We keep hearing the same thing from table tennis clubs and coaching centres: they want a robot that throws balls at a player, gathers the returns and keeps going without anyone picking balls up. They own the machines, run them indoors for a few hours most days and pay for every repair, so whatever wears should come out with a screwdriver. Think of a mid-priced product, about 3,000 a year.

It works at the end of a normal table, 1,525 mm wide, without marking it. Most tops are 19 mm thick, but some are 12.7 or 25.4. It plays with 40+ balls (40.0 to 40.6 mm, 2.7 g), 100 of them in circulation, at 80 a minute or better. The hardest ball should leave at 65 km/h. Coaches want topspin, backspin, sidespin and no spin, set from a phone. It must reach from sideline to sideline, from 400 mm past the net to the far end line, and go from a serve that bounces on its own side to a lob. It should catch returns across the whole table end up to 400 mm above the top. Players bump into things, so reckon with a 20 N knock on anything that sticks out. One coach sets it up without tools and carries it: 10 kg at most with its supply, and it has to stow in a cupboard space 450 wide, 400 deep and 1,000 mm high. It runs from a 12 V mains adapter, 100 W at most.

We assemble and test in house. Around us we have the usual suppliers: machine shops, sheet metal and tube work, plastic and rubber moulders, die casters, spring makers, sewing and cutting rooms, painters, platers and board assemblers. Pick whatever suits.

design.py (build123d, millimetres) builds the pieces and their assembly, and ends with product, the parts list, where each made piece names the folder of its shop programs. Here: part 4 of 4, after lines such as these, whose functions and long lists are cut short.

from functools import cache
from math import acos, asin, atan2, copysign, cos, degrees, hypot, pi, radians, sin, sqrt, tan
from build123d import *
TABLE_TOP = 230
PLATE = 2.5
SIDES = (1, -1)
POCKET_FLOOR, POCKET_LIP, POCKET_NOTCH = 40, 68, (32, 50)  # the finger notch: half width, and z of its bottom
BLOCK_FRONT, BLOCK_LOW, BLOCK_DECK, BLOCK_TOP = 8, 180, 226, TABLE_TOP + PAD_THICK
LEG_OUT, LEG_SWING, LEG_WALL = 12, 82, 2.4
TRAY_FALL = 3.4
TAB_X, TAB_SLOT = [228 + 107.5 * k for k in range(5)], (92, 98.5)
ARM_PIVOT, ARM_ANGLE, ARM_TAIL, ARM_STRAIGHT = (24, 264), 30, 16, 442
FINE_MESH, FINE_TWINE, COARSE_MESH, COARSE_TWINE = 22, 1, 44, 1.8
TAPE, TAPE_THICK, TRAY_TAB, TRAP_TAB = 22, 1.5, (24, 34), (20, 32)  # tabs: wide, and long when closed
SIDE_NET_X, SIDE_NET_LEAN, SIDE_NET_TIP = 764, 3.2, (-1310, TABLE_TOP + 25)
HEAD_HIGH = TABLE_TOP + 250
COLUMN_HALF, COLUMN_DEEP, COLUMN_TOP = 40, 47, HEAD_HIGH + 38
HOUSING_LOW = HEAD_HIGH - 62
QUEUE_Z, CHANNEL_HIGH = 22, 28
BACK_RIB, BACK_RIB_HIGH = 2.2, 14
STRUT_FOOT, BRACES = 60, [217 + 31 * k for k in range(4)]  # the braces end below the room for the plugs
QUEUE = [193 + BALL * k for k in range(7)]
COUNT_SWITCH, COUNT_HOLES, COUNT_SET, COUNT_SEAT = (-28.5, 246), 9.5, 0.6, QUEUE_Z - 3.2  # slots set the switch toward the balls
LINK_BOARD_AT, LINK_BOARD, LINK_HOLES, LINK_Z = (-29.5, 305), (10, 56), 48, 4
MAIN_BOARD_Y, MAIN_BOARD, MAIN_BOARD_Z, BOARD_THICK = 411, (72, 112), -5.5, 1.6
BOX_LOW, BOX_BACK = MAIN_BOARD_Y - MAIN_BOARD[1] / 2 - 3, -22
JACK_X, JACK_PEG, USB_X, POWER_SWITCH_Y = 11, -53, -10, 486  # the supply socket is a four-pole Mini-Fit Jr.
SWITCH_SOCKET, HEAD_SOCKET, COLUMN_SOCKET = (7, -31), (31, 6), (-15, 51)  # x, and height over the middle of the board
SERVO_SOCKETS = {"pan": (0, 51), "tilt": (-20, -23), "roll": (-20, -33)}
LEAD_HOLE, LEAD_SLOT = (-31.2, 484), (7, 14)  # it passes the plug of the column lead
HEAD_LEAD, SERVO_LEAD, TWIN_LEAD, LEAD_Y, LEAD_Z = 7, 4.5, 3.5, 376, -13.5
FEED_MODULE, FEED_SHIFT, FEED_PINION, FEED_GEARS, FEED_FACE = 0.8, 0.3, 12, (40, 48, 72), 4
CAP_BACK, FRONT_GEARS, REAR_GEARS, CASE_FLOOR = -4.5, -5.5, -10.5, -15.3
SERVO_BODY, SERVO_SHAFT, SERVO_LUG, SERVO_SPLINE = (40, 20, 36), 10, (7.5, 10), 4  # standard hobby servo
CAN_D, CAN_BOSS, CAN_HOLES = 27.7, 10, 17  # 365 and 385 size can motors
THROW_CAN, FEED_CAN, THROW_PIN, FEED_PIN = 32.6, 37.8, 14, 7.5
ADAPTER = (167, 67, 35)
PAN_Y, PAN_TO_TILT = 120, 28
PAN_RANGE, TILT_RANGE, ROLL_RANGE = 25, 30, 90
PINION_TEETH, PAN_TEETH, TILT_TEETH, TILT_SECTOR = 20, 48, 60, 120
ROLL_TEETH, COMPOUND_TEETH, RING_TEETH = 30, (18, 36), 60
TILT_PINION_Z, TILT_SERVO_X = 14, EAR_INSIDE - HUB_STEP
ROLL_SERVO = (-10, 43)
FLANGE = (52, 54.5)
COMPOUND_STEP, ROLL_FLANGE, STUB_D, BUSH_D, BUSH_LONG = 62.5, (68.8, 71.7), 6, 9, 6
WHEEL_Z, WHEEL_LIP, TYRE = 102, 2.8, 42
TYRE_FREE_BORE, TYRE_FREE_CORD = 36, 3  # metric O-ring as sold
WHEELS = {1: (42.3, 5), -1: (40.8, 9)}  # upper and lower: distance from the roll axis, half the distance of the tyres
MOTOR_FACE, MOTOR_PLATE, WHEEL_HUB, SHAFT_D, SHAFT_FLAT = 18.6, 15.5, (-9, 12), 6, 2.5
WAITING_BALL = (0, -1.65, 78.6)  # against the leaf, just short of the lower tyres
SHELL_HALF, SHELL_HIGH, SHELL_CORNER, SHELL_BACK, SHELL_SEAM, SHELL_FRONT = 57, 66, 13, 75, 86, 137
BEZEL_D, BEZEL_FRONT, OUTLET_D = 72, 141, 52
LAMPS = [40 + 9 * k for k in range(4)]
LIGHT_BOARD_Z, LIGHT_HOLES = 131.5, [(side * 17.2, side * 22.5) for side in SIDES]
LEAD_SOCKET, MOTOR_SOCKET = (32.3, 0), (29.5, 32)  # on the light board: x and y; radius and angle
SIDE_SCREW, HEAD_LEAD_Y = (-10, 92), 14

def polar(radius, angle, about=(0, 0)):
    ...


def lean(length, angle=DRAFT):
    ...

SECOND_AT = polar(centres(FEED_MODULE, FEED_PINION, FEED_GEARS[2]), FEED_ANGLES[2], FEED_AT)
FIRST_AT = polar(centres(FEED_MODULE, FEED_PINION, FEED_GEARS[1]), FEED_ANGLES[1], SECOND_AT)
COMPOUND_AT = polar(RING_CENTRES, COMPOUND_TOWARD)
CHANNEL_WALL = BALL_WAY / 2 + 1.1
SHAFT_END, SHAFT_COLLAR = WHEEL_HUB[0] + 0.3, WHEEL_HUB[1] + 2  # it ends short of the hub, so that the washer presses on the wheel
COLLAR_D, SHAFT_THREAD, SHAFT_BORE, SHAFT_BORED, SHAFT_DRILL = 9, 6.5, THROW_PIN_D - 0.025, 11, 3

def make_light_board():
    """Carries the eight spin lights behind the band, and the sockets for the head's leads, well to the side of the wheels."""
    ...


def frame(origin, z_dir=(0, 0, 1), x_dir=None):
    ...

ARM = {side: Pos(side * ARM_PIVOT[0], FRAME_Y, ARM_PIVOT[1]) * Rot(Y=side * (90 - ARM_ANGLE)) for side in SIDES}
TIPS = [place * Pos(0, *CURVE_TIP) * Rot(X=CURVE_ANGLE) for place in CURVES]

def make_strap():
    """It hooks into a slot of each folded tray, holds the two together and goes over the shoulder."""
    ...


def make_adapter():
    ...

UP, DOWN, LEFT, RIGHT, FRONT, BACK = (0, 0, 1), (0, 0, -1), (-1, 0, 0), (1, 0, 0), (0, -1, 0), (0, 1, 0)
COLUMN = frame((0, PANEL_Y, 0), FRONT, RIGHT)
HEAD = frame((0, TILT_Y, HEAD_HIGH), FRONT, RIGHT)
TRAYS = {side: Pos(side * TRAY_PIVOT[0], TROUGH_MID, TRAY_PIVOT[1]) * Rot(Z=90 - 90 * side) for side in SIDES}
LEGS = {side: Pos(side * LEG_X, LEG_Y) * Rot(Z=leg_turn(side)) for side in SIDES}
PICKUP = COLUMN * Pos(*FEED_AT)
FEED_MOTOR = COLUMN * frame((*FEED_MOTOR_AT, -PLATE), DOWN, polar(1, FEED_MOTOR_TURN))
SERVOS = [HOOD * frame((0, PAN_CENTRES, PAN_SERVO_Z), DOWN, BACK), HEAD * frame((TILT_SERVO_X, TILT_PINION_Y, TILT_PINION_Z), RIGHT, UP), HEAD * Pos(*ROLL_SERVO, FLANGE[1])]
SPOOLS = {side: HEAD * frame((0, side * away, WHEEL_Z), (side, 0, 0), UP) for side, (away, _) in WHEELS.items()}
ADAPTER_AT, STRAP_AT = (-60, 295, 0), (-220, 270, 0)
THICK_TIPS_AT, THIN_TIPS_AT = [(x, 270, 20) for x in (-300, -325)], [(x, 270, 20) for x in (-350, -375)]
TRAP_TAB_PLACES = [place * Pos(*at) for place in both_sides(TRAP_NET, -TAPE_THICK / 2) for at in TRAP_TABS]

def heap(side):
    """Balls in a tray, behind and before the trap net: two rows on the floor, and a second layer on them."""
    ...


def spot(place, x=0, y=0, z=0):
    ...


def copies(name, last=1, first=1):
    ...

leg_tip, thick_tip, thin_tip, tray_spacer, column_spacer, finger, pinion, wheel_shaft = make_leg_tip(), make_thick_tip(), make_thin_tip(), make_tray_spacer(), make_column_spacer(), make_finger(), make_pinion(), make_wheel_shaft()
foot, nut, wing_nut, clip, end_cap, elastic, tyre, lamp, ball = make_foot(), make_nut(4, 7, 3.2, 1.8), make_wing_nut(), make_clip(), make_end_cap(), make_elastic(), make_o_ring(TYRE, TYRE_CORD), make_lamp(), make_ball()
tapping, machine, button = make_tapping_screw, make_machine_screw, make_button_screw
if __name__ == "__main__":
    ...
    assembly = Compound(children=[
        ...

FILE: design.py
        HEAD * frame((0, 0, LIGHT_BOARD_Z), DOWN, LEFT) * make_light_board(),  # Light board-1
        *[HEAD * Pos(0, away, LIGHT_BOARD_Z) * lamp for away in LAMPS],  # Green lamp
        *[HEAD * Pos(0, -away, LIGHT_BOARD_Z) * lamp for away in LAMPS],  # Red lamp
        *[HEAD * Pos(*at, LIGHT_BOARD_Z) * tapping(2.2, 6.5) for at in LIGHT_HOLES],  # Light screw
        *[HEAD * frame((x * (SHELL_HALF - 0.13), *SIDE_SCREW), (x, 0, 0)) * tapping(2.2, 6.5) for x in SIDES],  # Side screw
        Pos(*ADAPTER_AT) * make_adapter(),  # Adapter-1
        Pos(*STRAP_AT) * make_strap(),  # Strap-1
        *[Pos(*at) * thick_tip for at in THICK_TIPS_AT],  # Thick tip
        *[Pos(*at) * thin_tip for at in THIN_TIPS_AT],  # Thin tip
        *[COLUMN * Pos(0, y, QUEUE_Z) * ball for y in QUEUE],  # Ball
        HEAD * Pos(*WAITING_BALL) * ball,  # Ball
        *[place * ball for side in SIDES for place in heap(side)],  # Ball
    ])

    def made(material, finish, **more):
        return {"material": material, "finish": finish, **more}

    def bought(name, finish="zinc steel", **more):
        return {"bought": name, "finish": finish, **more}

    def locking_screw(d, pitch, length):
        thread = {"male": True, "d": d, "pitch": pitch, "from": [0, 0, 0], "to": [0, 0, -length]}
        return bought(f"pan head screw M{d} x {length} with a locking patch", material="bolt steel 23MnB4", threads=[thread])

    BLACK, WHITE, SILVER, STEEL, CLOTH = "black plastic", "white plastic", "#c9ccd2 paint", "black paint", "#26292b fabric"
    SERVO_NAME, THROW_NAME, FEED_NAME = "standard servo 6 V 0.9 N m 270 degrees, 25T spline", "DC motor RS-365 12 V 1.4 A 13000 rpm, ball bearings, 3.175 pin", "DC motor RS-385 12 V 0.8 A 5500 rpm, knurled pin"
    can_threads = [{"male": False, "d": 2.5, "pitch": 0.45, "from": [way * CAN_HOLES / 2, 0, 0], "to": [way * CAN_HOLES / 2, 0, -5]} for way in SIDES]
    fine_net = lambda grams: bought("knotted nylon netting, 22 mm mesh, cut from the roll", "#77744a fabric", material="fabric", grams=grams)
    pieces = {
        **dict.fromkeys(["Trough", "Tray", "Ball dam", "Back panel", "Collector", "Feed cap", "Ball guide", "Guide housing", "Board cover", "Drum", "Drum ring", "Nozzle"], made("ABS", BLACK)),
        **dict.fromkeys(["Leg block", "Support plate", "Net plate", "Feed case", "Front tube"], made("PA6-GF30", BLACK)),
        **dict.fromkeys(["Pan cover", "Front shell", "Rear shell"], made("ABS", SILVER)),
        "Rear tube": made("PA6", BLACK),
        **dict.fromkeys(["Feed pinion", "Second gear", "Pinion", "Roll gear"], made("PA6", WHITE)),
        **dict.fromkeys(["First gear", "Main gear", "Compound gear"], made("acetal (POM)", WHITE)),
        **dict.fromkeys(["Pickup wheel", "Finger", "Spring post", "Pan bracket", "Upper wheel", "Lower wheel", "Column spacer"], made("acetal (POM)", BLACK)),
        **dict.fromkeys(["Support tube", "Right leg", "Left leg", "Straight tube", "Curved tube"], made("structural steel S355", STEEL)),
        **dict.fromkeys(["Leg tip", "Thick tip", "Thin tip", "Pad", "Tray spacer"], made("rubber NR", "black rubber")),
        **dict.fromkeys(["Long stirrer", "Medium stirrer", "Short stirrer", "Check spring"], made("stainless steel 304", "stainless steel")),
        **dict.fromkeys(["Main board", "Link board", "Light board"], made("FR4", "green plastic")),
        **dict.fromkeys(["Sleeve", "Roof tape", "Back tape", "Upper side tape", "Lower side tape", "Upper trap tape", "Side trap tape", "Lower trap tape", "Opening tape"], made("fabric", CLOTH)),
        "Clear cover": made("PC", "clear"),
        **dict.fromkeys(["Hang pin", "Plug"], made("free-cutting steel 11SMnPb30", "zinc steel")),
        "Gear bush": made("phosphor bronze", "bronze"),
        "Wheel shaft": made("brass C360", "brass", threads=[{"male": False, "d": 3, "pitch": 0.5, "from": [0, 0, SHAFT_END], "to": [0, 0, SHAFT_END + SHAFT_THREAD]}]),
        "Discharge spring": made("stainless spring steel 301", "stainless steel", flexible=True),
    }
    pieces = {name: {"folder": name.lower().replace(" ", "_"), **piece} for name, piece in pieces.items()}
    pieces |= {
        **dict.fromkeys(["Collector screw", "Finger screw", "Pickup screw", "Guide screw", "Housing screw", "Post screw", "Shell screw", "Main board screw"], bought("TAPPING 2.9x9.5")),

        **dict.fromkeys(["Case screw", "Board screw", "Drum screw"], bought("TAPPING 2.9x13")),
        **dict.fromkeys(["Link screw", "Spring screw", "Light screw", "Side screw", "Pan cover screw"], bought("TAPPING 2.2x6.5")),
        **dict.fromkeys(["Pan servo screw", "Roll servo screw"], bought("TAPPING 2.2x9.5")),
        "Gear screw": bought("ISO7045 M3x6"),
        "Wheel screw": locking_screw(3, 0.5, 6),
        **dict.fromkeys(["Block nut", "Plate nut", "Frame nut", "Tie nut"], bought("ISO10511 M4")),
        "Tie bolt": bought("ISO4762 M4x20"),
        "Stud nut": bought("ISO4032 M4"),
        "Tilt servo screw": bought("TAPPING 2.2x7"),
        "Switch screw": bought("ISO7045 M2x12"),
        "Switch nut": bought("square nut M2, DIN 562", material="mild steel S235", threads=[{"male": False, "d": 2, "pitch": 0.4, "from": [0, 0, 0], "to": [0, 0, 1.2]}]),
        "Tray bolt": bought("low-headed screw M5 x 25 with a cross recess", material="bolt steel 23MnB4", threads=[{"male": True, "d": 5, "pitch": 0.8, "from": [0, 0, 0], "to": [0, 0, -25]}]),
        "Tray nut": bought("ISO7040 M5"),
        "Frame bolt": bought("ISO7045 M4x30"),
        "Support screw": bought("TAPPING 3.5x13"),
        "Block bolt": bought("ISO7045 M4x40"),
        "Plate bolt": bought("ISO7380 M4x30"),
        "Column stud": bought("ISO7045 M4x35"),
        "Feed motor screw": bought("ISO7045 M2.5x5"),
        "Throw motor screw": locking_screw(2.5, 0.45, 6),
        "Wing nut": bought("DIN315 M4"),
        "Column washer": bought("ISO7089 M4"),
        "Wheel washer": bought("large washer 3.2 x 9 x 0.8", material="mild steel S235"),
        "Pickup washer": bought("large washer 3.2 x 14 x 1", material="mild steel S235"),
        "Clip": bought("DIN6799 5"),
        "Leg pin": bought("slotted spring pin 3 x 20", "blackened steel", material="spring steel"),
        "Plug pin": bought("slotted spring pin 3 x 12", "blackened steel", material="spring steel"),
        **dict.fromkeys(["Rear ring", "Front ring"], bought("PTFE guide strip 1.6 thick, cut from the roll", WHITE, material="PTFE")),
        "Plug ring": bought("ORING 7.5x1.5", "black rubber"),
        "Tilt pin": bought("headed pin 5 x 12, knurled under its head", "steel", material="steel C45"),
        "Foot": bought("FOOT 10x3", "black rubber"),
        # A tyre's own tension keeps it in its groove at the motor's free speed.
        "Tyre": bought(f"polyurethane O-ring {TYRE_FREE_BORE} x {TYRE_FREE_CORD}, 90 Shore A, drawn as stretched", "#c8342c rubber", material="TPU"),
        **dict.fromkeys(["Cable tie", "Small cable tie"], bought("cable tie 2.5 wide", BLACK, material="PA6")),
        "End cap": bought("ribbed tube end cap for 12.7 x 1.5", BLACK, material="LDPE"),
        "Elastic": bought("elastic cord loop 3 mm", "#d4202c fabric", material="rubber"),
        "Tray tab": bought("back-to-back hook-and-loop tape 24 wide, cut 90 long", "black fabric", material="fabric"),
        "Trap tab": bought("back-to-back hook-and-loop tape 20 wide, cut 90 long", "black fabric", material="fabric"),
        "Strap": bought("carrying strap of 25 mm webbing with two hooks", "black fabric", material="fabric", grams=40),
        "Grommet": bought("rubber grommet for 7 mm cable", "black rubber", material="rubber"),
        "Small grommet": bought("rubber grommet for 4.5 mm cable", "black rubber", material="rubber"),
        "Back net": fine_net(55),
        "Roof net": fine_net(12),
        "Side net": fine_net(35),
        "Trap net": bought("knotted nylon netting, 44 mm mesh, cut from the roll", "black fabric", material="fabric", grams=70),
        "Servo": bought(SERVO_NAME, BLACK, material="PA6", grams=53),
        "Servo output": bought(SERVO_NAME, "brass", material="brass C360", threads=[{"male": False, "d": 3, "pitch": 0.5, "from": [0, 0, SERVO_SPLINE], "to": [0, 0, -3]}]),
        "Throw motor": bought(THROW_NAME, material="steel DC01", grams=55, threads=can_threads),
        "Throw rotor": bought(THROW_NAME, "steel", material="steel C45"),
        "Feed motor": bought(FEED_NAME, material="steel DC01", grams=70, threads=can_threads),
        "Feed rotor": bought(FEED_NAME, "steel", material="steel C45"),
        "Count switch": bought("subminiature microswitch with simulated roller lever, 5 V 0.1 A", BLACK, material="PBT-GF30", grams=2),
        "Power switch": bought("SWITCH rocker", BLACK),
        "Green lamp": bought("green LED 3 mm 2 V 10 mA", "#2fb45a plastic", material="PC"),
        "Red lamp": bought("red LED 3 mm 2 V 10 mA", "#c0182a plastic", material="PC"),
        "Adapter": bought("desktop power adapter, output 12 V 8.5 A", BLACK, material="PC-ABS V0", grams=620),
        "Ball": bought("table tennis ball 40+", WHITE, material="ABS", grams=2.7, prop=True),
    }

    in_head, in_tray = len(QUEUE) + 1, len(heap(1))
    tray_balls = [copies("Ball", in_head + in_tray * (k + 1), in_head + in_tray * k + 1) for k in range(2)]
    pickup = ["Main gear-1", "Pickup wheel-1", *copies("Finger", 3), *copies("Finger screw", 3), "Long stirrer-1", "Medium stirrer-1", "Short stirrer-1"]
    front_shell = ["Front shell-1", "Nozzle-1", "Light board-1", *copies("Green lamp", 4), *copies("Red lamp", 4), *copies("Light screw", 2)]
    wheel = lambda name, k: [f"{name}-1", *[f"{part}-{k}" for part in ("Throw rotor", "Wheel shaft", "Wheel washer", "Wheel screw")], *copies("Tyre", 2 * k, 2 * k - 1)]
    servo_gear = lambda name, k: [name, f"Servo output-{k}", f"Gear screw-{k}"]
    hinge = lambda name, on, moves, at, axis, *limits, **more: {"name": name, "type": "hinge", "on": on, "moves": moves, "at": at, "axis": axis, **({"range": limits} if limits else {}), **more}
    mesh = lambda follows, drive, ratio, *between: {"follows": follows, "drive": drive, "ratio": ratio, "between": between}
    put = lambda names, way, travel: {"put": [names] if isinstance(names, str) else names, "from": way, "travel": travel}
    first = lambda name: {"put": [name]}
    tied = lambda names: [{"put": [name], "in_place": "tied"} for name in names]
    sides = ((1, RIGHT, LEFT), (2, LEFT, RIGHT))
    arm_way = lambda side: tuple(Plane(ARM[side]).z_dir)
    tip_way = lambda k: tuple(Plane(TIPS[k]).z_dir)
    cores, tabs = ((1, "#b02020 rubber"), (-1, "black rubber")), MOTOR_FACE + THROW_CAN + 1.3
    servo_foot = TILT_SERVO_X - SERVO_BODY[2]
    main_pads, link_pads, light_pads = MAIN_BOARD_Z - BOARD_THICK, LINK_Z + BOARD_THICK, LIGHT_BOARD_Z - BOARD_THICK

    def cable(d, finish, *points):
        return {"d": d, "finish": finish, "through": [list(point) for point in points]}

    def drawn_in(tab):
        eye, up = TAPE / 2 + 3.5, Plane(tab).y_dir * copysign(1, Plane(tab).y_dir.Z)
        middle = Vector(spot(tab, eye))
        out = Vector(copysign(SIDE_NET_X + lean(middle.Z - TABLE_TOP, SIDE_NET_LEAN), middle.X) - middle.X, 0, 0)
        points = [(middle + out - up * 50, up * 35 - out), (middle - up * 11, up), (middle + up * 11, up), (middle + out + up * 50, up * 35 + out)]
        return cable(FINE_TWINE, "#77744a fabric", *[("base", tuple(at), tuple(way.normalized())) for at, way in points])

    def on_column(x, y, z, way):
        return "base", spot(COLUMN, x, y, z), (way[0], -way[2], way[1])

    def in_socket(at):
        return on_column(at[0], MAIN_BOARD_Y + at[1], main_pads, UP)

    def on_head(body, x, y, z, way):
        return body, spot(HEAD, x, y, z), (way[0], -way[2], way[1])

    def motor_lead(side, k, finish):
        away, (x, y) = WHEELS[side][0], polar(MOTOR_SOCKET[0], MOTOR_SOCKET[1] + 2 * k)
        over_can = [(38, 27, 119.5, (0.7, 0.7, 0)), (50, away + 2, 118, (0.3, 0.85, -0.4))] if k > 0 else [(38, 20, 116, (0.85, 0.3, -0.4))]
        points = [(x, y, light_pads, DOWN), *over_can, (tabs, away + 10 * k, WHEEL_Z, (0, 0.3, -0.95) if k > 0 else (0, 0.8, -0.6))]
        return cable(1.5, finish, *[on_head("head", side * u, side * v, z, (side * way[0], side * way[1], way[2])) for u, v, z, way in points])

    product = {
        "name": "Two-wheel table tennis robot with recycling net",
        "yearly": 3000,
        "pieces": pieces,
        "bodies": {
            "base": ["Trough-1"],
            # The ribs in a tray turn its nuts, and these their bolts
            "right tray": ["Tray-1", *copies("Tray bolt", 2), *copies("Tray nut", 2), *tray_balls[0]],
            "left tray": ["Tray-2", *copies("Tray bolt", 4, 3), *copies("Tray nut", 4, 3), *tray_balls[1]],
            "right arm": ["Straight tube-1", "Plug-2", *copies("Plug pin", 4, 3), "Plug ring-2", "Curved tube-2", "End cap-2"],
            "left arm": ["Straight tube-2", "Plug-3", *copies("Plug pin", 6, 5), "Plug ring-3", "Curved tube-3", "End cap-3"],
            "right leg": ["Right leg-1", "Leg pin-1", "Leg tip-1"],
            "left leg": ["Left leg-1", "Leg pin-2", "Leg tip-2"],
            "pickup": pickup,
            "second gear": ["Second gear-1"],
            "first gear": ["First gear-1"],
            "feed rotor": ["Feed rotor-1", "Feed pinion-1"],
            "bracket": ["Pan bracket-1", *copies("Tilt pin", 2)],
            "pan pinion": servo_gear("Pinion-1", 1),
            "drum": ["Rear tube-1", "Rear ring-1", "Front ring-1", "Gear bush-1", "Drum-1", "Drum ring-1", *copies("Drum screw", 4), "Servo-2", "Servo-3", *copies("Tilt servo screw", 4), *copies("Roll servo screw", 4)],
            "tilt pinion": servo_gear("Pinion-2", 2),
            "roll gear": servo_gear("Roll gear-1", 3),
            "compound gear": ["Compound gear-1"],
            "head": ["Front tube-1", "Rear shell-1", *copies("Shell screw", 4), *copies("Throw motor", 2), *copies("Throw motor screw", 4), "Discharge spring-1", "Spring screw-1", "Grommet-2", "Cable tie-2", *front_shell, *copies("Side screw", 2), f"Ball-{in_head}"],
            "upper wheel": wheel("Upper wheel", 1),
            "lower wheel": wheel("Lower wheel", 2),
        },
        "joins": [
            *[[name, "Trough-1", "glue"] for name in copies("Foot", 4)],
            *[[name, "Trough-1", "rests"] for name in copies("Ball dam", 2)],
            ["Pad-1", "Support plate-1", "glue"],
            *[[f"{part}-{k}", leg, "press"] for k, leg in ((1, "Right leg-1"), (2, "Left leg-1")) for part in ("Leg pin", "Leg tip")],
            *[[f"Plug pin-{2 * k - 1}", tube, "press"] for k, tube in ((1, "Support tube-1"), (2, "Straight tube-1"), (3, "Straight tube-2"))],
            *[[name, f"Plug-{k}", "press"] for k in (1, 2, 3) for name in (*copies("Plug pin", 2 * k, 2 * k - 1), f"Plug ring-{k}")],
            *[[f"{part}-{k}", f"Curved tube-{k}", "press"] for k in (1, 2, 3) for part in ("Plug ring", "End cap")],
            # The sleeve is a sewn pocket that is pulled over its tube by hand
            ["Sleeve-1", "Curved tube-1", "press"],
            *[join for k in (1, 2) for join in (
                [f"Roof net-{k}", "Sleeve-1", "sew"], [f"Roof net-{k}", f"Sleeve-{k + 1}", "sew"], [f"Roof net-{k}", "Back net-1", "sew"], [f"Side net-{k}", "Back net-1", "sew"], [f"Side net-{k}", f"Roof net-{k}", "sew"],
                [f"Roof tape-{k}", f"Roof net-{k}", "sew"], [f"Back tape-{k}", "Back net-1", "sew"], [f"Upper side tape-{k}", f"Side net-{k}", "sew"], [f"Lower side tape-{k}", f"Side net-{k}", "sew"],
                [f"Upper trap tape-{k}", "Trap net-1", "sew"], [f"Upper trap tape-{k}", f"Roof net-{k}", "sew"], [f"Side trap tape-{k}", "Trap net-1", "sew"], [f"Elastic-{k}", f"Upper side tape-{k}", "sew"])],
            *[[name, "Trap net-1", "sew"] for name in ["Lower trap tape-1", "Opening tape-1", *copies("Trap tab", 6)]],
            *[[f"Tray tab-{k + 1}", f"Back tape-{k // len(TAB_X) + 1}", "sew"] for k in range(2 * len(TAB_X))],
            ["Clear cover-1", "Back panel-1", "snap"],
            ["Check spring-1", "Spring post-1", "press"],
            *[[f"{name} stirrer-1", f"Finger-{k + 1}", "press"] for k, name in enumerate(("Long", "Medium", "Short"))],
            ["Feed pinion-1", "Feed rotor-1", "press"],
            ["Pickup wheel-1", "Main gear-1", "press"],
            *[[name, "Pan bracket-1", "press"] for name in copies("Tilt pin", 2)],
            ["Gear bush-1", "Rear tube-1", "press"],
            *[[f"Wheel shaft-{k}", f"Throw rotor-{k}", "press"] for k in (1, 2)],
            ["Nozzle-1", "Front shell-1", "glue"],
            *[[name, "Light board-1", "solder"] for name in copies("Green lamp", 4) + copies("Red lamp", 4)],
        ],
        "joints": [
            hinge("pan", "base", "bracket", (0, PAN_Y, HEAD_HIGH), UP, -PAN_RANGE, PAN_RANGE),
            hinge("tilt", "bracket", "drum", spot(HEAD), LEFT, -TILT_RANGE, TILT_RANGE),
            hinge("roll", "drum", "head", spot(HEAD, z=COMPOUND_STEP), FRONT, -ROLL_RANGE, ROLL_RANGE),
            hinge("upper wheel", "head", "upper wheel", spot(SPOOLS[1]), LEFT),
            hinge("lower wheel", "head", "lower wheel", spot(SPOOLS[-1]), RIGHT),
            hinge("feed", "base", "pickup", spot(PICKUP), FRONT),
            hinge("second gear", "base", "second gear", spot(COLUMN, *SECOND_AT, REAR_GEARS), FRONT),
            hinge("first gear", "base", "first gear", spot(COLUMN, *FIRST_AT, REAR_GEARS), FRONT),
            hinge("feed rotor", "base", "feed rotor", spot(FEED_MOTOR), FRONT),
            hinge("pan pinion", "base", "pan pinion", spot(SERVOS[0]), UP),
            hinge("tilt pinion", "drum", "tilt pinion", spot(SERVOS[1]), LEFT),
            hinge("compound gear", "drum", "compound gear", spot(HEAD, *COMPOUND_AT, FLANGE[1]), FRONT),
            hinge("roll gear", "drum", "roll gear", spot(SERVOS[2]), FRONT),
            hinge("right tray", "base", "right tray", spot(TRAYS[1]), FRONT, 0, 90, holds_by=["Tray spacer-1", "Tray-1"]),
            hinge("left tray", "base", "left tray", spot(TRAYS[-1]), BACK, 0, 90, holds_by=["Tray spacer-3", "Tray-2"]),
            hinge("right arm", "base", "right arm", spot(ARM[1]), FRONT, 0, 90 - ARM_ANGLE),
            hinge("left arm", "base", "left arm", spot(ARM[-1]), BACK, 0, 90 - ARM_ANGLE),
            hinge("right leg", "base", "right leg", spot(LEGS[1], z=BLOCK_DECK), DOWN, 0, LEG_SWING),
            hinge("left leg", "base", "left leg", spot(LEGS[-1], z=BLOCK_DECK), UP, 0, LEG_SWING, after={"right leg": LEG_SWING}),
        ],
        "stops": [
            *[{"joint": f"{side} tray", "at": at, "between": [f"Tray-{k}", "Trough-1"]} for k, side in ((1, "right"), (2, "left")) for at in (0, 90)],
            *[{"joint": f"{side} arm", "at": at, "between": [f"Straight tube-{k}", "Net plate-1"]} for k, side in ((1, "right"), (2, "left")) for at in (0, 90 - ARM_ANGLE)],
            *[{"joint": f"{side} leg", "at": at, "between": [f"Leg pin-{k}", "Leg block-1"]} for k, side in ((1, "right"), (2, "left")) for at in (0, LEG_SWING)],
        ],
        "couples": [
            mesh("second gear", "feed", -FEED_GEARS[2] / FEED_PINION, "Second gear-1", "Main gear-1"),
            mesh("first gear", "second gear", -FEED_GEARS[1] / FEED_PINION, "First gear-1", "Second gear-1"),
            mesh("feed rotor", "first gear", -FEED_GEARS[0] / FEED_PINION, "Feed pinion-1", "First gear-1"),
            mesh("pan pinion", "pan", -PAN_TEETH / PINION_TEETH, "Pinion-1", "Pan bracket-1"),
            mesh("tilt pinion", "tilt", TILT_TEETH / PINION_TEETH, "Pinion-2", "Pan bracket-1"),
            mesh("compound gear", "roll", -RING_TEETH / COMPOUND_TEETH[1], "Compound gear-1", "Front tube-1"),
            mesh("roll gear", "compound gear", -COMPOUND_TEETH[0] / ROLL_TEETH, "Roll gear-1", "Compound gear-1"),
        ],
        # A servo gives 0.3 N m for good, 0.9 at stall and 360 degrees a second; each mesh passes 95 per cent.
        "drives": [
            {"joint": "pan", "by": ["Servo-1", "Servo output-1"], "rated": 0.68, "peak": 2.05, "speed": 150},
            {"joint": "tilt", "by": ["Servo-2", "Servo output-2"], "rated": 0.85, "peak": 2.55, "speed": 120},
            {"joint": "roll", "by": ["Servo-3", "Servo output-3"], "rated": 0.27, "peak": 0.81, "speed": 360},
            {"joint": "upper wheel", "by": ["Throw motor-1", "Throw rotor-1"], "rated": 0.005, "peak": 0.009, "speed": 72000},
            {"joint": "lower wheel", "by": ["Throw motor-2", "Throw rotor-2"], "rated": 0.005, "peak": 0.009, "speed": 72000},
            {"joint": "feed", "by": ["Feed motor-1", "Feed rotor-1"], "rated": 0.4, "peak": 1.0, "speed": 342},
        ],
        "tools": [{"on": "Nozzle-1", "at": spot(HEAD, z=BEZEL_FRONT), "payload_kg": 0.0027}],
        # The net hangs between the frame and the trays, and folds up with them.
        "slings": [
            *[[f"Sleeve-{k + 1}", "base", f"{side} arm"] for k, side in ((1, "right"), (2, "left"))],
            *[[name, "base", f"{side} tray"] for k, side in ((1, "right"), (2, "left")) for name in copies("Tray tab", 5 * k, 5 * k - 4)],
        ],
        # The nets go slack and are pushed aside as the trays fold
        "bends": [[name, f"Tray-{k}"] for k in (1, 2) for name in (
            "Back net-1", "Trap net-1", "Lower trap tape-1", *[f"{part}-{k}" for part in ("Roof net", "Roof tape", "Upper trap tape", "Side trap tape", "Back tape")], *copies("Trap tab", 3 * k - 1, 3 * k - 2))],
        # Supply rails
        #   12 V 8.5 A: adapter, latching socket with two contacts a pole, 8 A fuse, power switch (it cuts all drives), main board. With every drive at its peak it carries 8 A.
        #   6 V 3 A, three times: a step-down converter on the main board for each servo, which stalls at 2.5 A.
        #   3.3 V 2 A: step-down converter from 12 V, for the controller with its radio and USB, the lights and the count switch.
        # Loads and inputs
        #   Throw motors: an H-bridge each, limited to 1.4 A, with a shunt by which the controller stops a stalled wheel, through the head lead, the light board and a motor lead.
        #   Spin lights: shift register on the light board, through the head lead.
        #   Servos: controller pulses and 6 V, each through its own lead and plug; the flat leads for tilt and roll share one sleeve.
        #   Feed motor: H-bridge limited to 1 A, with a shunt by which the controller backs the wheel off a caught ball, through the column lead and the link board.
        #   Count switch: controller input, through the link board and the column lead.
        "cables": [
            # The head lead needs 385 to reach round the drum at full pan, tilt and roll.
            cable(HEAD_LEAD, "#3a3c40 rubber", on_head("head", 46, HEAD_LEAD_Y, SHELL_SEAM, RIGHT), on_head("head", 66, HEAD_LEAD_Y, SHELL_SEAM, RIGHT),
                  ("drum", (122, -36, HEAD_HIGH + 12), (0.95, -0.1, -0.3)), ("drum", (148, 12, HEAD_HIGH - 20), (0, 0.8, -0.6)), ("base", (100, 98, HEAD_HIGH - 64), (-0.48, 0.82, -0.32)),
                  ("base", (76, 168, LEAD_Y + 13), (-0.32, 0.88, -0.36)), on_column(54, LEAD_Y, LEAD_Z, LEFT), on_column(31, LEAD_Y, LEAD_Z, LEFT)),
            cable(4, "black rubber", on_column(31, LEAD_Y, LEAD_Z, LEFT), on_column(25, LEAD_Y + 12, -17, BACK), on_column(27, MAIN_BOARD_Y - 6, -17, BACK), in_socket(HEAD_SOCKET)),
            cable(SERVO_LEAD, "#3a3c40 rubber", on_head("drum", servo_foot, -38, 40, LEFT), on_head("drum", -25, -38, 25, DOWN), on_head("drum", -25, -38, 10, DOWN),
                  ("bracket", (-62, 108, HEAD_HIGH - 64), (-0.9, 0.3, -0.3)), ("base", (-104, 158, LEAD_Y + 18), (0, 0.9, -0.4)),
                  on_column(-54, LEAD_Y, LEAD_Z, RIGHT), on_column(-30, LEAD_Y, LEAD_Z, RIGHT)),
            *[cable(2, "black rubber", on_column(-30, LEAD_Y, LEAD_Z, RIGHT), in_socket(SERVO_SOCKETS[axis])) for axis in ("tilt", "roll")],
            cable(TWIN_LEAD, "black rubber", on_head("drum", servo_foot, -38, 45, LEFT), on_head("drum", -24, -37, 45, LEFT), on_head("drum", -38, -22, 42, BACK), on_head("drum", -40, 20, 34, BACK),
                  on_head("drum", -20, ROLL_SERVO[1], 28, RIGHT)),
            # The head's leads are plugged in before the front shell goes on, and stay behind the motor plates and the cheeks.
            cable(4, "black rubber", on_head("head", 46, HEAD_LEAD_Y, SHELL_SEAM, LEFT), on_head("head", 33, 6, 104, UP), on_head("head", *LEAD_SOCKET, light_pads, UP)),
            *[motor_lead(side, k, finish) for side in SIDES for k, finish in cores],
            cable(TWIN_LEAD, "black rubber", ("base", spot(SERVOS[0], 30, 0, -30), BACK), on_column(0, COLUMN_TOP + 22, -11, FRONT), on_column(0, COLUMN_TOP - 10, -11, FRONT),
                  on_column(0, MAIN_BOARD_Y + 62, -15, FRONT), in_socket(SERVO_SOCKETS["pan"])),
            cable(4, "#3a3c40 rubber", on_column(LINK_BOARD_AT[0], LINK_BOARD_AT[1] + 14, link_pads, UP), on_column(LINK_BOARD_AT[0], LINK_BOARD_AT[1] + 28, 15, BACK),
                  on_column(-28.8, HOUSING_LOW + 10, 16, BACK), on_column(LEAD_HOLE[0], LEAD_HOLE[1] - 14, 14, BACK), on_column(*LEAD_HOLE, -1, DOWN),
                  on_column(-20, LEAD_HOLE[1] - 10, -16, (0.5, -0.85, 0)), in_socket(COLUMN_SOCKET)),
            *[cable(1.5, finish, ("base", spot(FEED_MOTOR, 0, 10 * k, -FEED_CAN - 1.5), UP), on_column(-34 + k, 150, 31, (0.3, 0.8, -0.5)), on_column(-28 + 0.8 * k, 200, 24, BACK),
                    *[on_column(-26 + 0.8 * k, COUNT_SWITCH[1] + dy, 28.1, BACK) for dy in (-14, 12)], on_column(LINK_BOARD_AT[0] + k, LINK_BOARD_AT[1] - 26, 20, (0, 0.8, -0.6)), on_column(LINK_BOARD_AT[0], LINK_BOARD_AT[1] - 14 + 1.2 * k, link_pads, DOWN))
              for k, finish in cores],
            *[cable(1.2, finish, on_column(COUNT_SWITCH[0] - 5, COUNT_SWITCH[1] - 3.6 + 4.4 * k, QUEUE_Z + 1.5, (0, 0.6, 0.8)), on_column(COUNT_SWITCH[0] - 5, COUNT_SWITCH[1] + 14, QUEUE_Z + 3.2 - 0.7 * k, BACK),
                    on_column(LINK_BOARD_AT[0] - 2 + k, LINK_BOARD_AT[1] - 16, 22, BACK),
                    on_column(LINK_BOARD_AT[0], LINK_BOARD_AT[1] - 2 + k, link_pads, DOWN)) for k, finish in cores],
            *[cable(2, finish, on_column(COLUMN_HALF - 17, POWER_SWITCH_Y + 3.5 * k, -9, LEFT), on_column(9 - 1.2 * k, POWER_SWITCH_Y - 16, -16.5, FRONT), on_column(SWITCH_SOCKET[0] - 2 * k, MAIN_BOARD_Y + 10, -16.5, FRONT),
                    on_column(SWITCH_SOCKET[0] - 2 * k, MAIN_BOARD_Y - 12, -12, FRONT), in_socket((SWITCH_SOCKET[0] - 2 * k, SWITCH_SOCKET[1]))) for k, finish in cores],
            cable(TWIN_LEAD, "black rubber", on_column(JACK_X, BOX_LOW + 10, -12, FRONT), on_column(JACK_X, BOX_LOW - 20, -12, FRONT),
                  on_column(CHANNEL_WALL, BRACES[-1] - 4, -PLATE - BACK_RIB_HIGH - 3, (0.6, -0.8, 0)), ("base", (70, 192, 246), (0.8, 0, -0.6)),
                  ("base", (98, 206, 234), (0.3, 0.9, -0.2)), ("base", (104, 260, 120), DOWN), *[("base", (ADAPTER_AT[0] + ADAPTER[0] / 2 + out, ADAPTER_AT[1], 16), LEFT) for out in (30, -14)]),
            *[drawn_in(place) for place in TRAP_TAB_PLACES],
        ],
        "order": [
            {"group": "motor cap", "steps": [first("Feed cap-1"), put(["Feed motor-1", "Feed rotor-1"], FRONT, 15), put(copies("Feed motor screw", 2), BACK, 10), put("Feed pinion-1", BACK, 10)]},
            {"group": "feed unit", "steps": [first("Feed case-1"), put("Second gear-1", FRONT, 20), put("First gear-1", FRONT, 20), put("Main gear-1", FRONT, 30), put("@motor cap", FRONT, 25)]},
            {"group": "pickup", "steps": [first("Pickup wheel-1"), put(copies("Finger", 3), FRONT, 15), put(copies("Finger screw", 3), BACK, 15), put(pickup[-3:], FRONT, 15)]},
            {"group": "lights", "steps": [first("Light board-1"), put(copies("Green lamp", 4) + copies("Red lamp", 4), FRONT, 10)]},
            {"group": "front shell", "steps": [first("Front shell-1"), put("Nozzle-1", BACK, 60)]},
            *[{"group": f"motor {k}", "steps": [{"put": [f"Throw motor-{k}", f"Throw rotor-{k}"]}, put(f"Wheel shaft-{k}", far, 15)]} for k, _, far in sides],
            *[{"group": f"wheel {k}", "steps": [first(f"{name} wheel-1"), put(f"Tyre-{2 * k - 1}", near, 15), put(f"Tyre-{2 * k}", far, 15)]} for (k, near, far), name in zip(sides, ("Upper", "Lower"))],
            {"group": "head", "steps": [
                first("Rear tube-1"),
                put("Gear bush-1", FRONT, 15), put("Rear ring-1", FRONT, 30), put("Front ring-1", FRONT, 15),
                put(["Servo-2", "Servo output-2"], RIGHT, 45), put(copies("Tilt servo screw", 4), RIGHT, 25), put("Pinion-2", RIGHT, 15), put("Gear screw-2", RIGHT, 15),
                put(["Servo-3", "Servo output-3"], BACK, 70), put(copies("Roll servo screw", 4), BACK, 60), put("Roll gear-1", FRONT, 30), put("Gear screw-3", FRONT, 25),
                put("Compound gear-1", FRONT, 35), put("Front tube-1", FRONT, 30), put("Drum ring-1", FRONT, 80), put("Drum-1", BACK, 70), put(copies("Drum screw", 4), BACK, 55),
                put(f"Ball-{in_head}", FRONT, 75), put("Rear shell-1", FRONT, 60), put(copies("Shell screw", 4), FRONT, 60), put("Discharge spring-1", FRONT, 60), put("Spring screw-1", FRONT, 60),
                *[step for k, near, far in sides for step in (
                    put(f"@motor {k}", near, 50), put(copies("Throw motor screw", 2 * k, 2 * k - 1), far, 30), put(f"@wheel {k}", far, 40), put(f"Wheel washer-{k}", far, 15), put(f"Wheel screw-{k}", far, 15))],
                put("@lights", FRONT, 15), put(copies("Light screw", 2), FRONT, 15), put("Grommet-2", FRONT, 15), *tied(["Cable tie-2"]), put("@front shell", FRONT, 60), put(copies("Side screw", 2)[:1], RIGHT, 15), put("Side screw-2", LEFT, 15),
                {"put": ["Pan bracket-1"], "path": [[0, 1.5, 4], [0, 60, 0]]}, put("Tilt pin-1", RIGHT, 20), put("Tilt pin-2", LEFT, 20)]},
            {"group": "pan cover", "steps": [first("Pan cover-1"), put(["Servo-1", "Servo output-1"], DOWN, 65), put(copies("Pan servo screw", 4), DOWN, 45), put("Pinion-1", DOWN, 30), put("Gear screw-1", DOWN, 30)]},
            {"group": "board cover", "steps": [first("Board cover-1"), put(["Grommet-1", "Small grommet-1"], FRONT, 20), *tied(["Cable tie-1", "Small cable tie-1"]), put("Power switch-1", FRONT, 25)]},
            {"group": "column", "steps": [
                first("Back panel-1"), put("@feed unit", BACK, 60), put(copies("Case screw", 4), BACK, 30), put("@pickup", FRONT, 40), put("Pickup washer-1", FRONT, 70), put("Pickup screw-1", FRONT, 70),
                put(["Spring post-1", "Count switch-1", "Link board-1", "Ball guide-1"], FRONT, 40), put(copies("Switch nut", 2), BACK, 25), put(copies("Switch screw", 2) + copies("Link screw", 2), FRONT, 40),
                put(["Post screw-1", *copies("Guide screw", 2)], BACK, 25), put("Check spring-1", FRONT, 30),
                *[put(name, FRONT, 60) for name in copies("Ball", len(QUEUE))],
                put("Guide housing-1", FRONT, 55), put(copies("Housing screw", 4), BACK, 15), put("Clear cover-1", FRONT, 80), put("Collector-1", FRONT, 50), put(copies("Collector screw", 2), FRONT, 120),
                put("Main board-1", BACK, 15), put(copies("Main board screw", 2), BACK, 15),
                put("@head", UP, 130), put("@pan cover", UP, 50), put(copies("Pan cover screw", 2), UP, 70),
                # All leads are plugged in before the cover goes on
                put("@board cover", BACK, 25), put(copies("Board screw", 4), BACK, 25)]},
            *[{"group": f"{side} leg", "steps": [first(f"{side.title()} leg-1"), put(f"Leg tip-{k}", UP, 25)]} for k, side in ((1, "right"), (2, "left"))],
            {"group": "legs", "steps": [first("Leg block-1"), put("@right leg", DOWN, 60), put("@left leg", DOWN, 60),
                                        *[put(f"Leg pin-{k + 1}", tuple(Plane(leg).y_dir * -1), 25) for k, leg in enumerate(LEGS.values())]]},
            *[{"group": f"plug {k}", "steps": [first(f"Plug-{k}"), put(f"Plug pin-{2 * k}", BACK, 15), {"put": [f"Plug ring-{k}"], "in_place": "opened"}]} for k in (1, 2, 3)],
            {"group": "support plate", "steps": [first("Support plate-1"), put("Pad-1", DOWN, 10)]},
            first("Trough-1"), put(copies("Foot", 4), DOWN, 10),
            put("Support tube-1", DOWN, 345), put("Net plate-1", UP, 190), put(copies("Straight tube", 2), BACK, 20), put("Net plate-2", BACK, 20),
            put(copies("Frame bolt", 3), FRONT, 35), put(copies("Frame nut", 3), BACK, 15), put(copies("Plate bolt", 2), FRONT, 35), put(copies("Plate nut", 2), BACK, 15),
            put(copies("Tie bolt", 4), FRONT, 30), put(copies("Tie nut", 4), BACK, 15),
            {"put": ["@legs"], "path": [[0, 0, 50], [0, -50, 0]]}, put(copies("Block bolt", 3), FRONT, 45), put(copies("Block nut", 3), BACK, 15),
            put("@support plate", UP, 30), put(copies("Support screw", 2), UP, 25), put("Hang pin-1", RIGHT, 115), put(copies("Clip", 2), UP, 20),
            put(copies("Tray", 2), UP, 80), put(copies("Tray spacer", 4), DOWN, 30),
            put(["Tray bolt-1", "Tray bolt-4"], BACK, 30), put(["Tray bolt-2", "Tray bolt-3"], FRONT, 30), put(["Tray nut-1", "Tray nut-4"], FRONT, 15), put(["Tray nut-2", "Tray nut-3"], BACK, 15),
            *[{"put": [f"Ball dam-{k + 1}"], "path": [[0, 0, POCKET_LIP - POCKET_FLOOR + 1], [x * 20, 0, 0]]} for k, x in enumerate(SIDES)],
            put(copies("Column stud", 2), BACK, 40), put(copies("Stud nut", 2), FRONT, 35), put(copies("Column spacer", 2), FRONT, 35), put("@column", UP, 330), put(copies("Column washer", 2), FRONT, 15), put(copies("Wing nut", 2), FRONT, 15),
            *[step for k, way in enumerate((UP, arm_way(1), arm_way(-1))) for step in (
                put(f"@plug {k + 1}", way, 50), put(f"Plug pin-{2 * k + 1}", BACK, 15), put(f"Curved tube-{k + 1}", way, 50), put(f"Sleeve-{k + 1}", tip_way(k), 135), put(f"End cap-{k + 1}", tip_way(k), 20))],
            *[put(name, (-x * tan(radians(TRAY_FALL)), 0, 1), 80) for x, balls in zip(SIDES, tray_balls) for name in balls],
            # The nets, tapes and tabs are sewn up flat and then hung as one
            *tied([*copies("Roof net", 2), "Back net-1", *copies("Side net", 2), *[name for part in ("Roof tape", "Back tape", "Upper side tape", "Lower side tape", "Upper trap tape") for name in copies(part, 2)],
                   "Trap net-1", *copies("Side trap tape", 2), "Lower trap tape-1", "Opening tape-1", *copies("Trap tab", 6), *copies("Tray tab", 10), *copies("Elastic", 2)]),
            put("Adapter-1", BACK, 60), put("Strap-1", BACK, 60), put(copies("Thick tip", 2), BACK, 60), put(copies("Thin tip", 2), BACK, 60),
        ],
        "show": [
            {"move": {"pan": -PAN_RANGE, "tilt": 12, "feed": 120, "upper wheel": 1440, "lower wheel": 720}, "seconds": 1.2},
            {"move": {"pan": PAN_RANGE, "tilt": -20, "roll": 60, "feed": 240, "upper wheel": 2880, "lower wheel": 1440}, "seconds": 1.6},
            {"move": {"pan": -10, "tilt": 28, "roll": -ROLL_RANGE, "feed": 360, "upper wheel": 3600, "lower wheel": 2880}, "seconds": 1.8},
            {"move": {"pan": 0, "tilt": 0, "roll": 0, "feed": 480, "upper wheel": 5040, "lower wheel": 4320}, "seconds": 1.4},
        ],
        "carries": [{"on": ["Tray-1", "Tray-2"], "newtons": 3.3}],  # 120 balls
        "stands": False,
        # The robot's own weight wedges the table's top between the pad and the two leg tips; nothing is fastened to the table
        "mounted": ["Pad-1"],
        "beside": ["Adapter-1", "Strap-1", *copies("Thick tip", 2), *copies("Thin tip", 2)],
        "spec": {"grams": 8000, "volts": 12, "watts": 100, "size": [1580, None, 790]},
    }
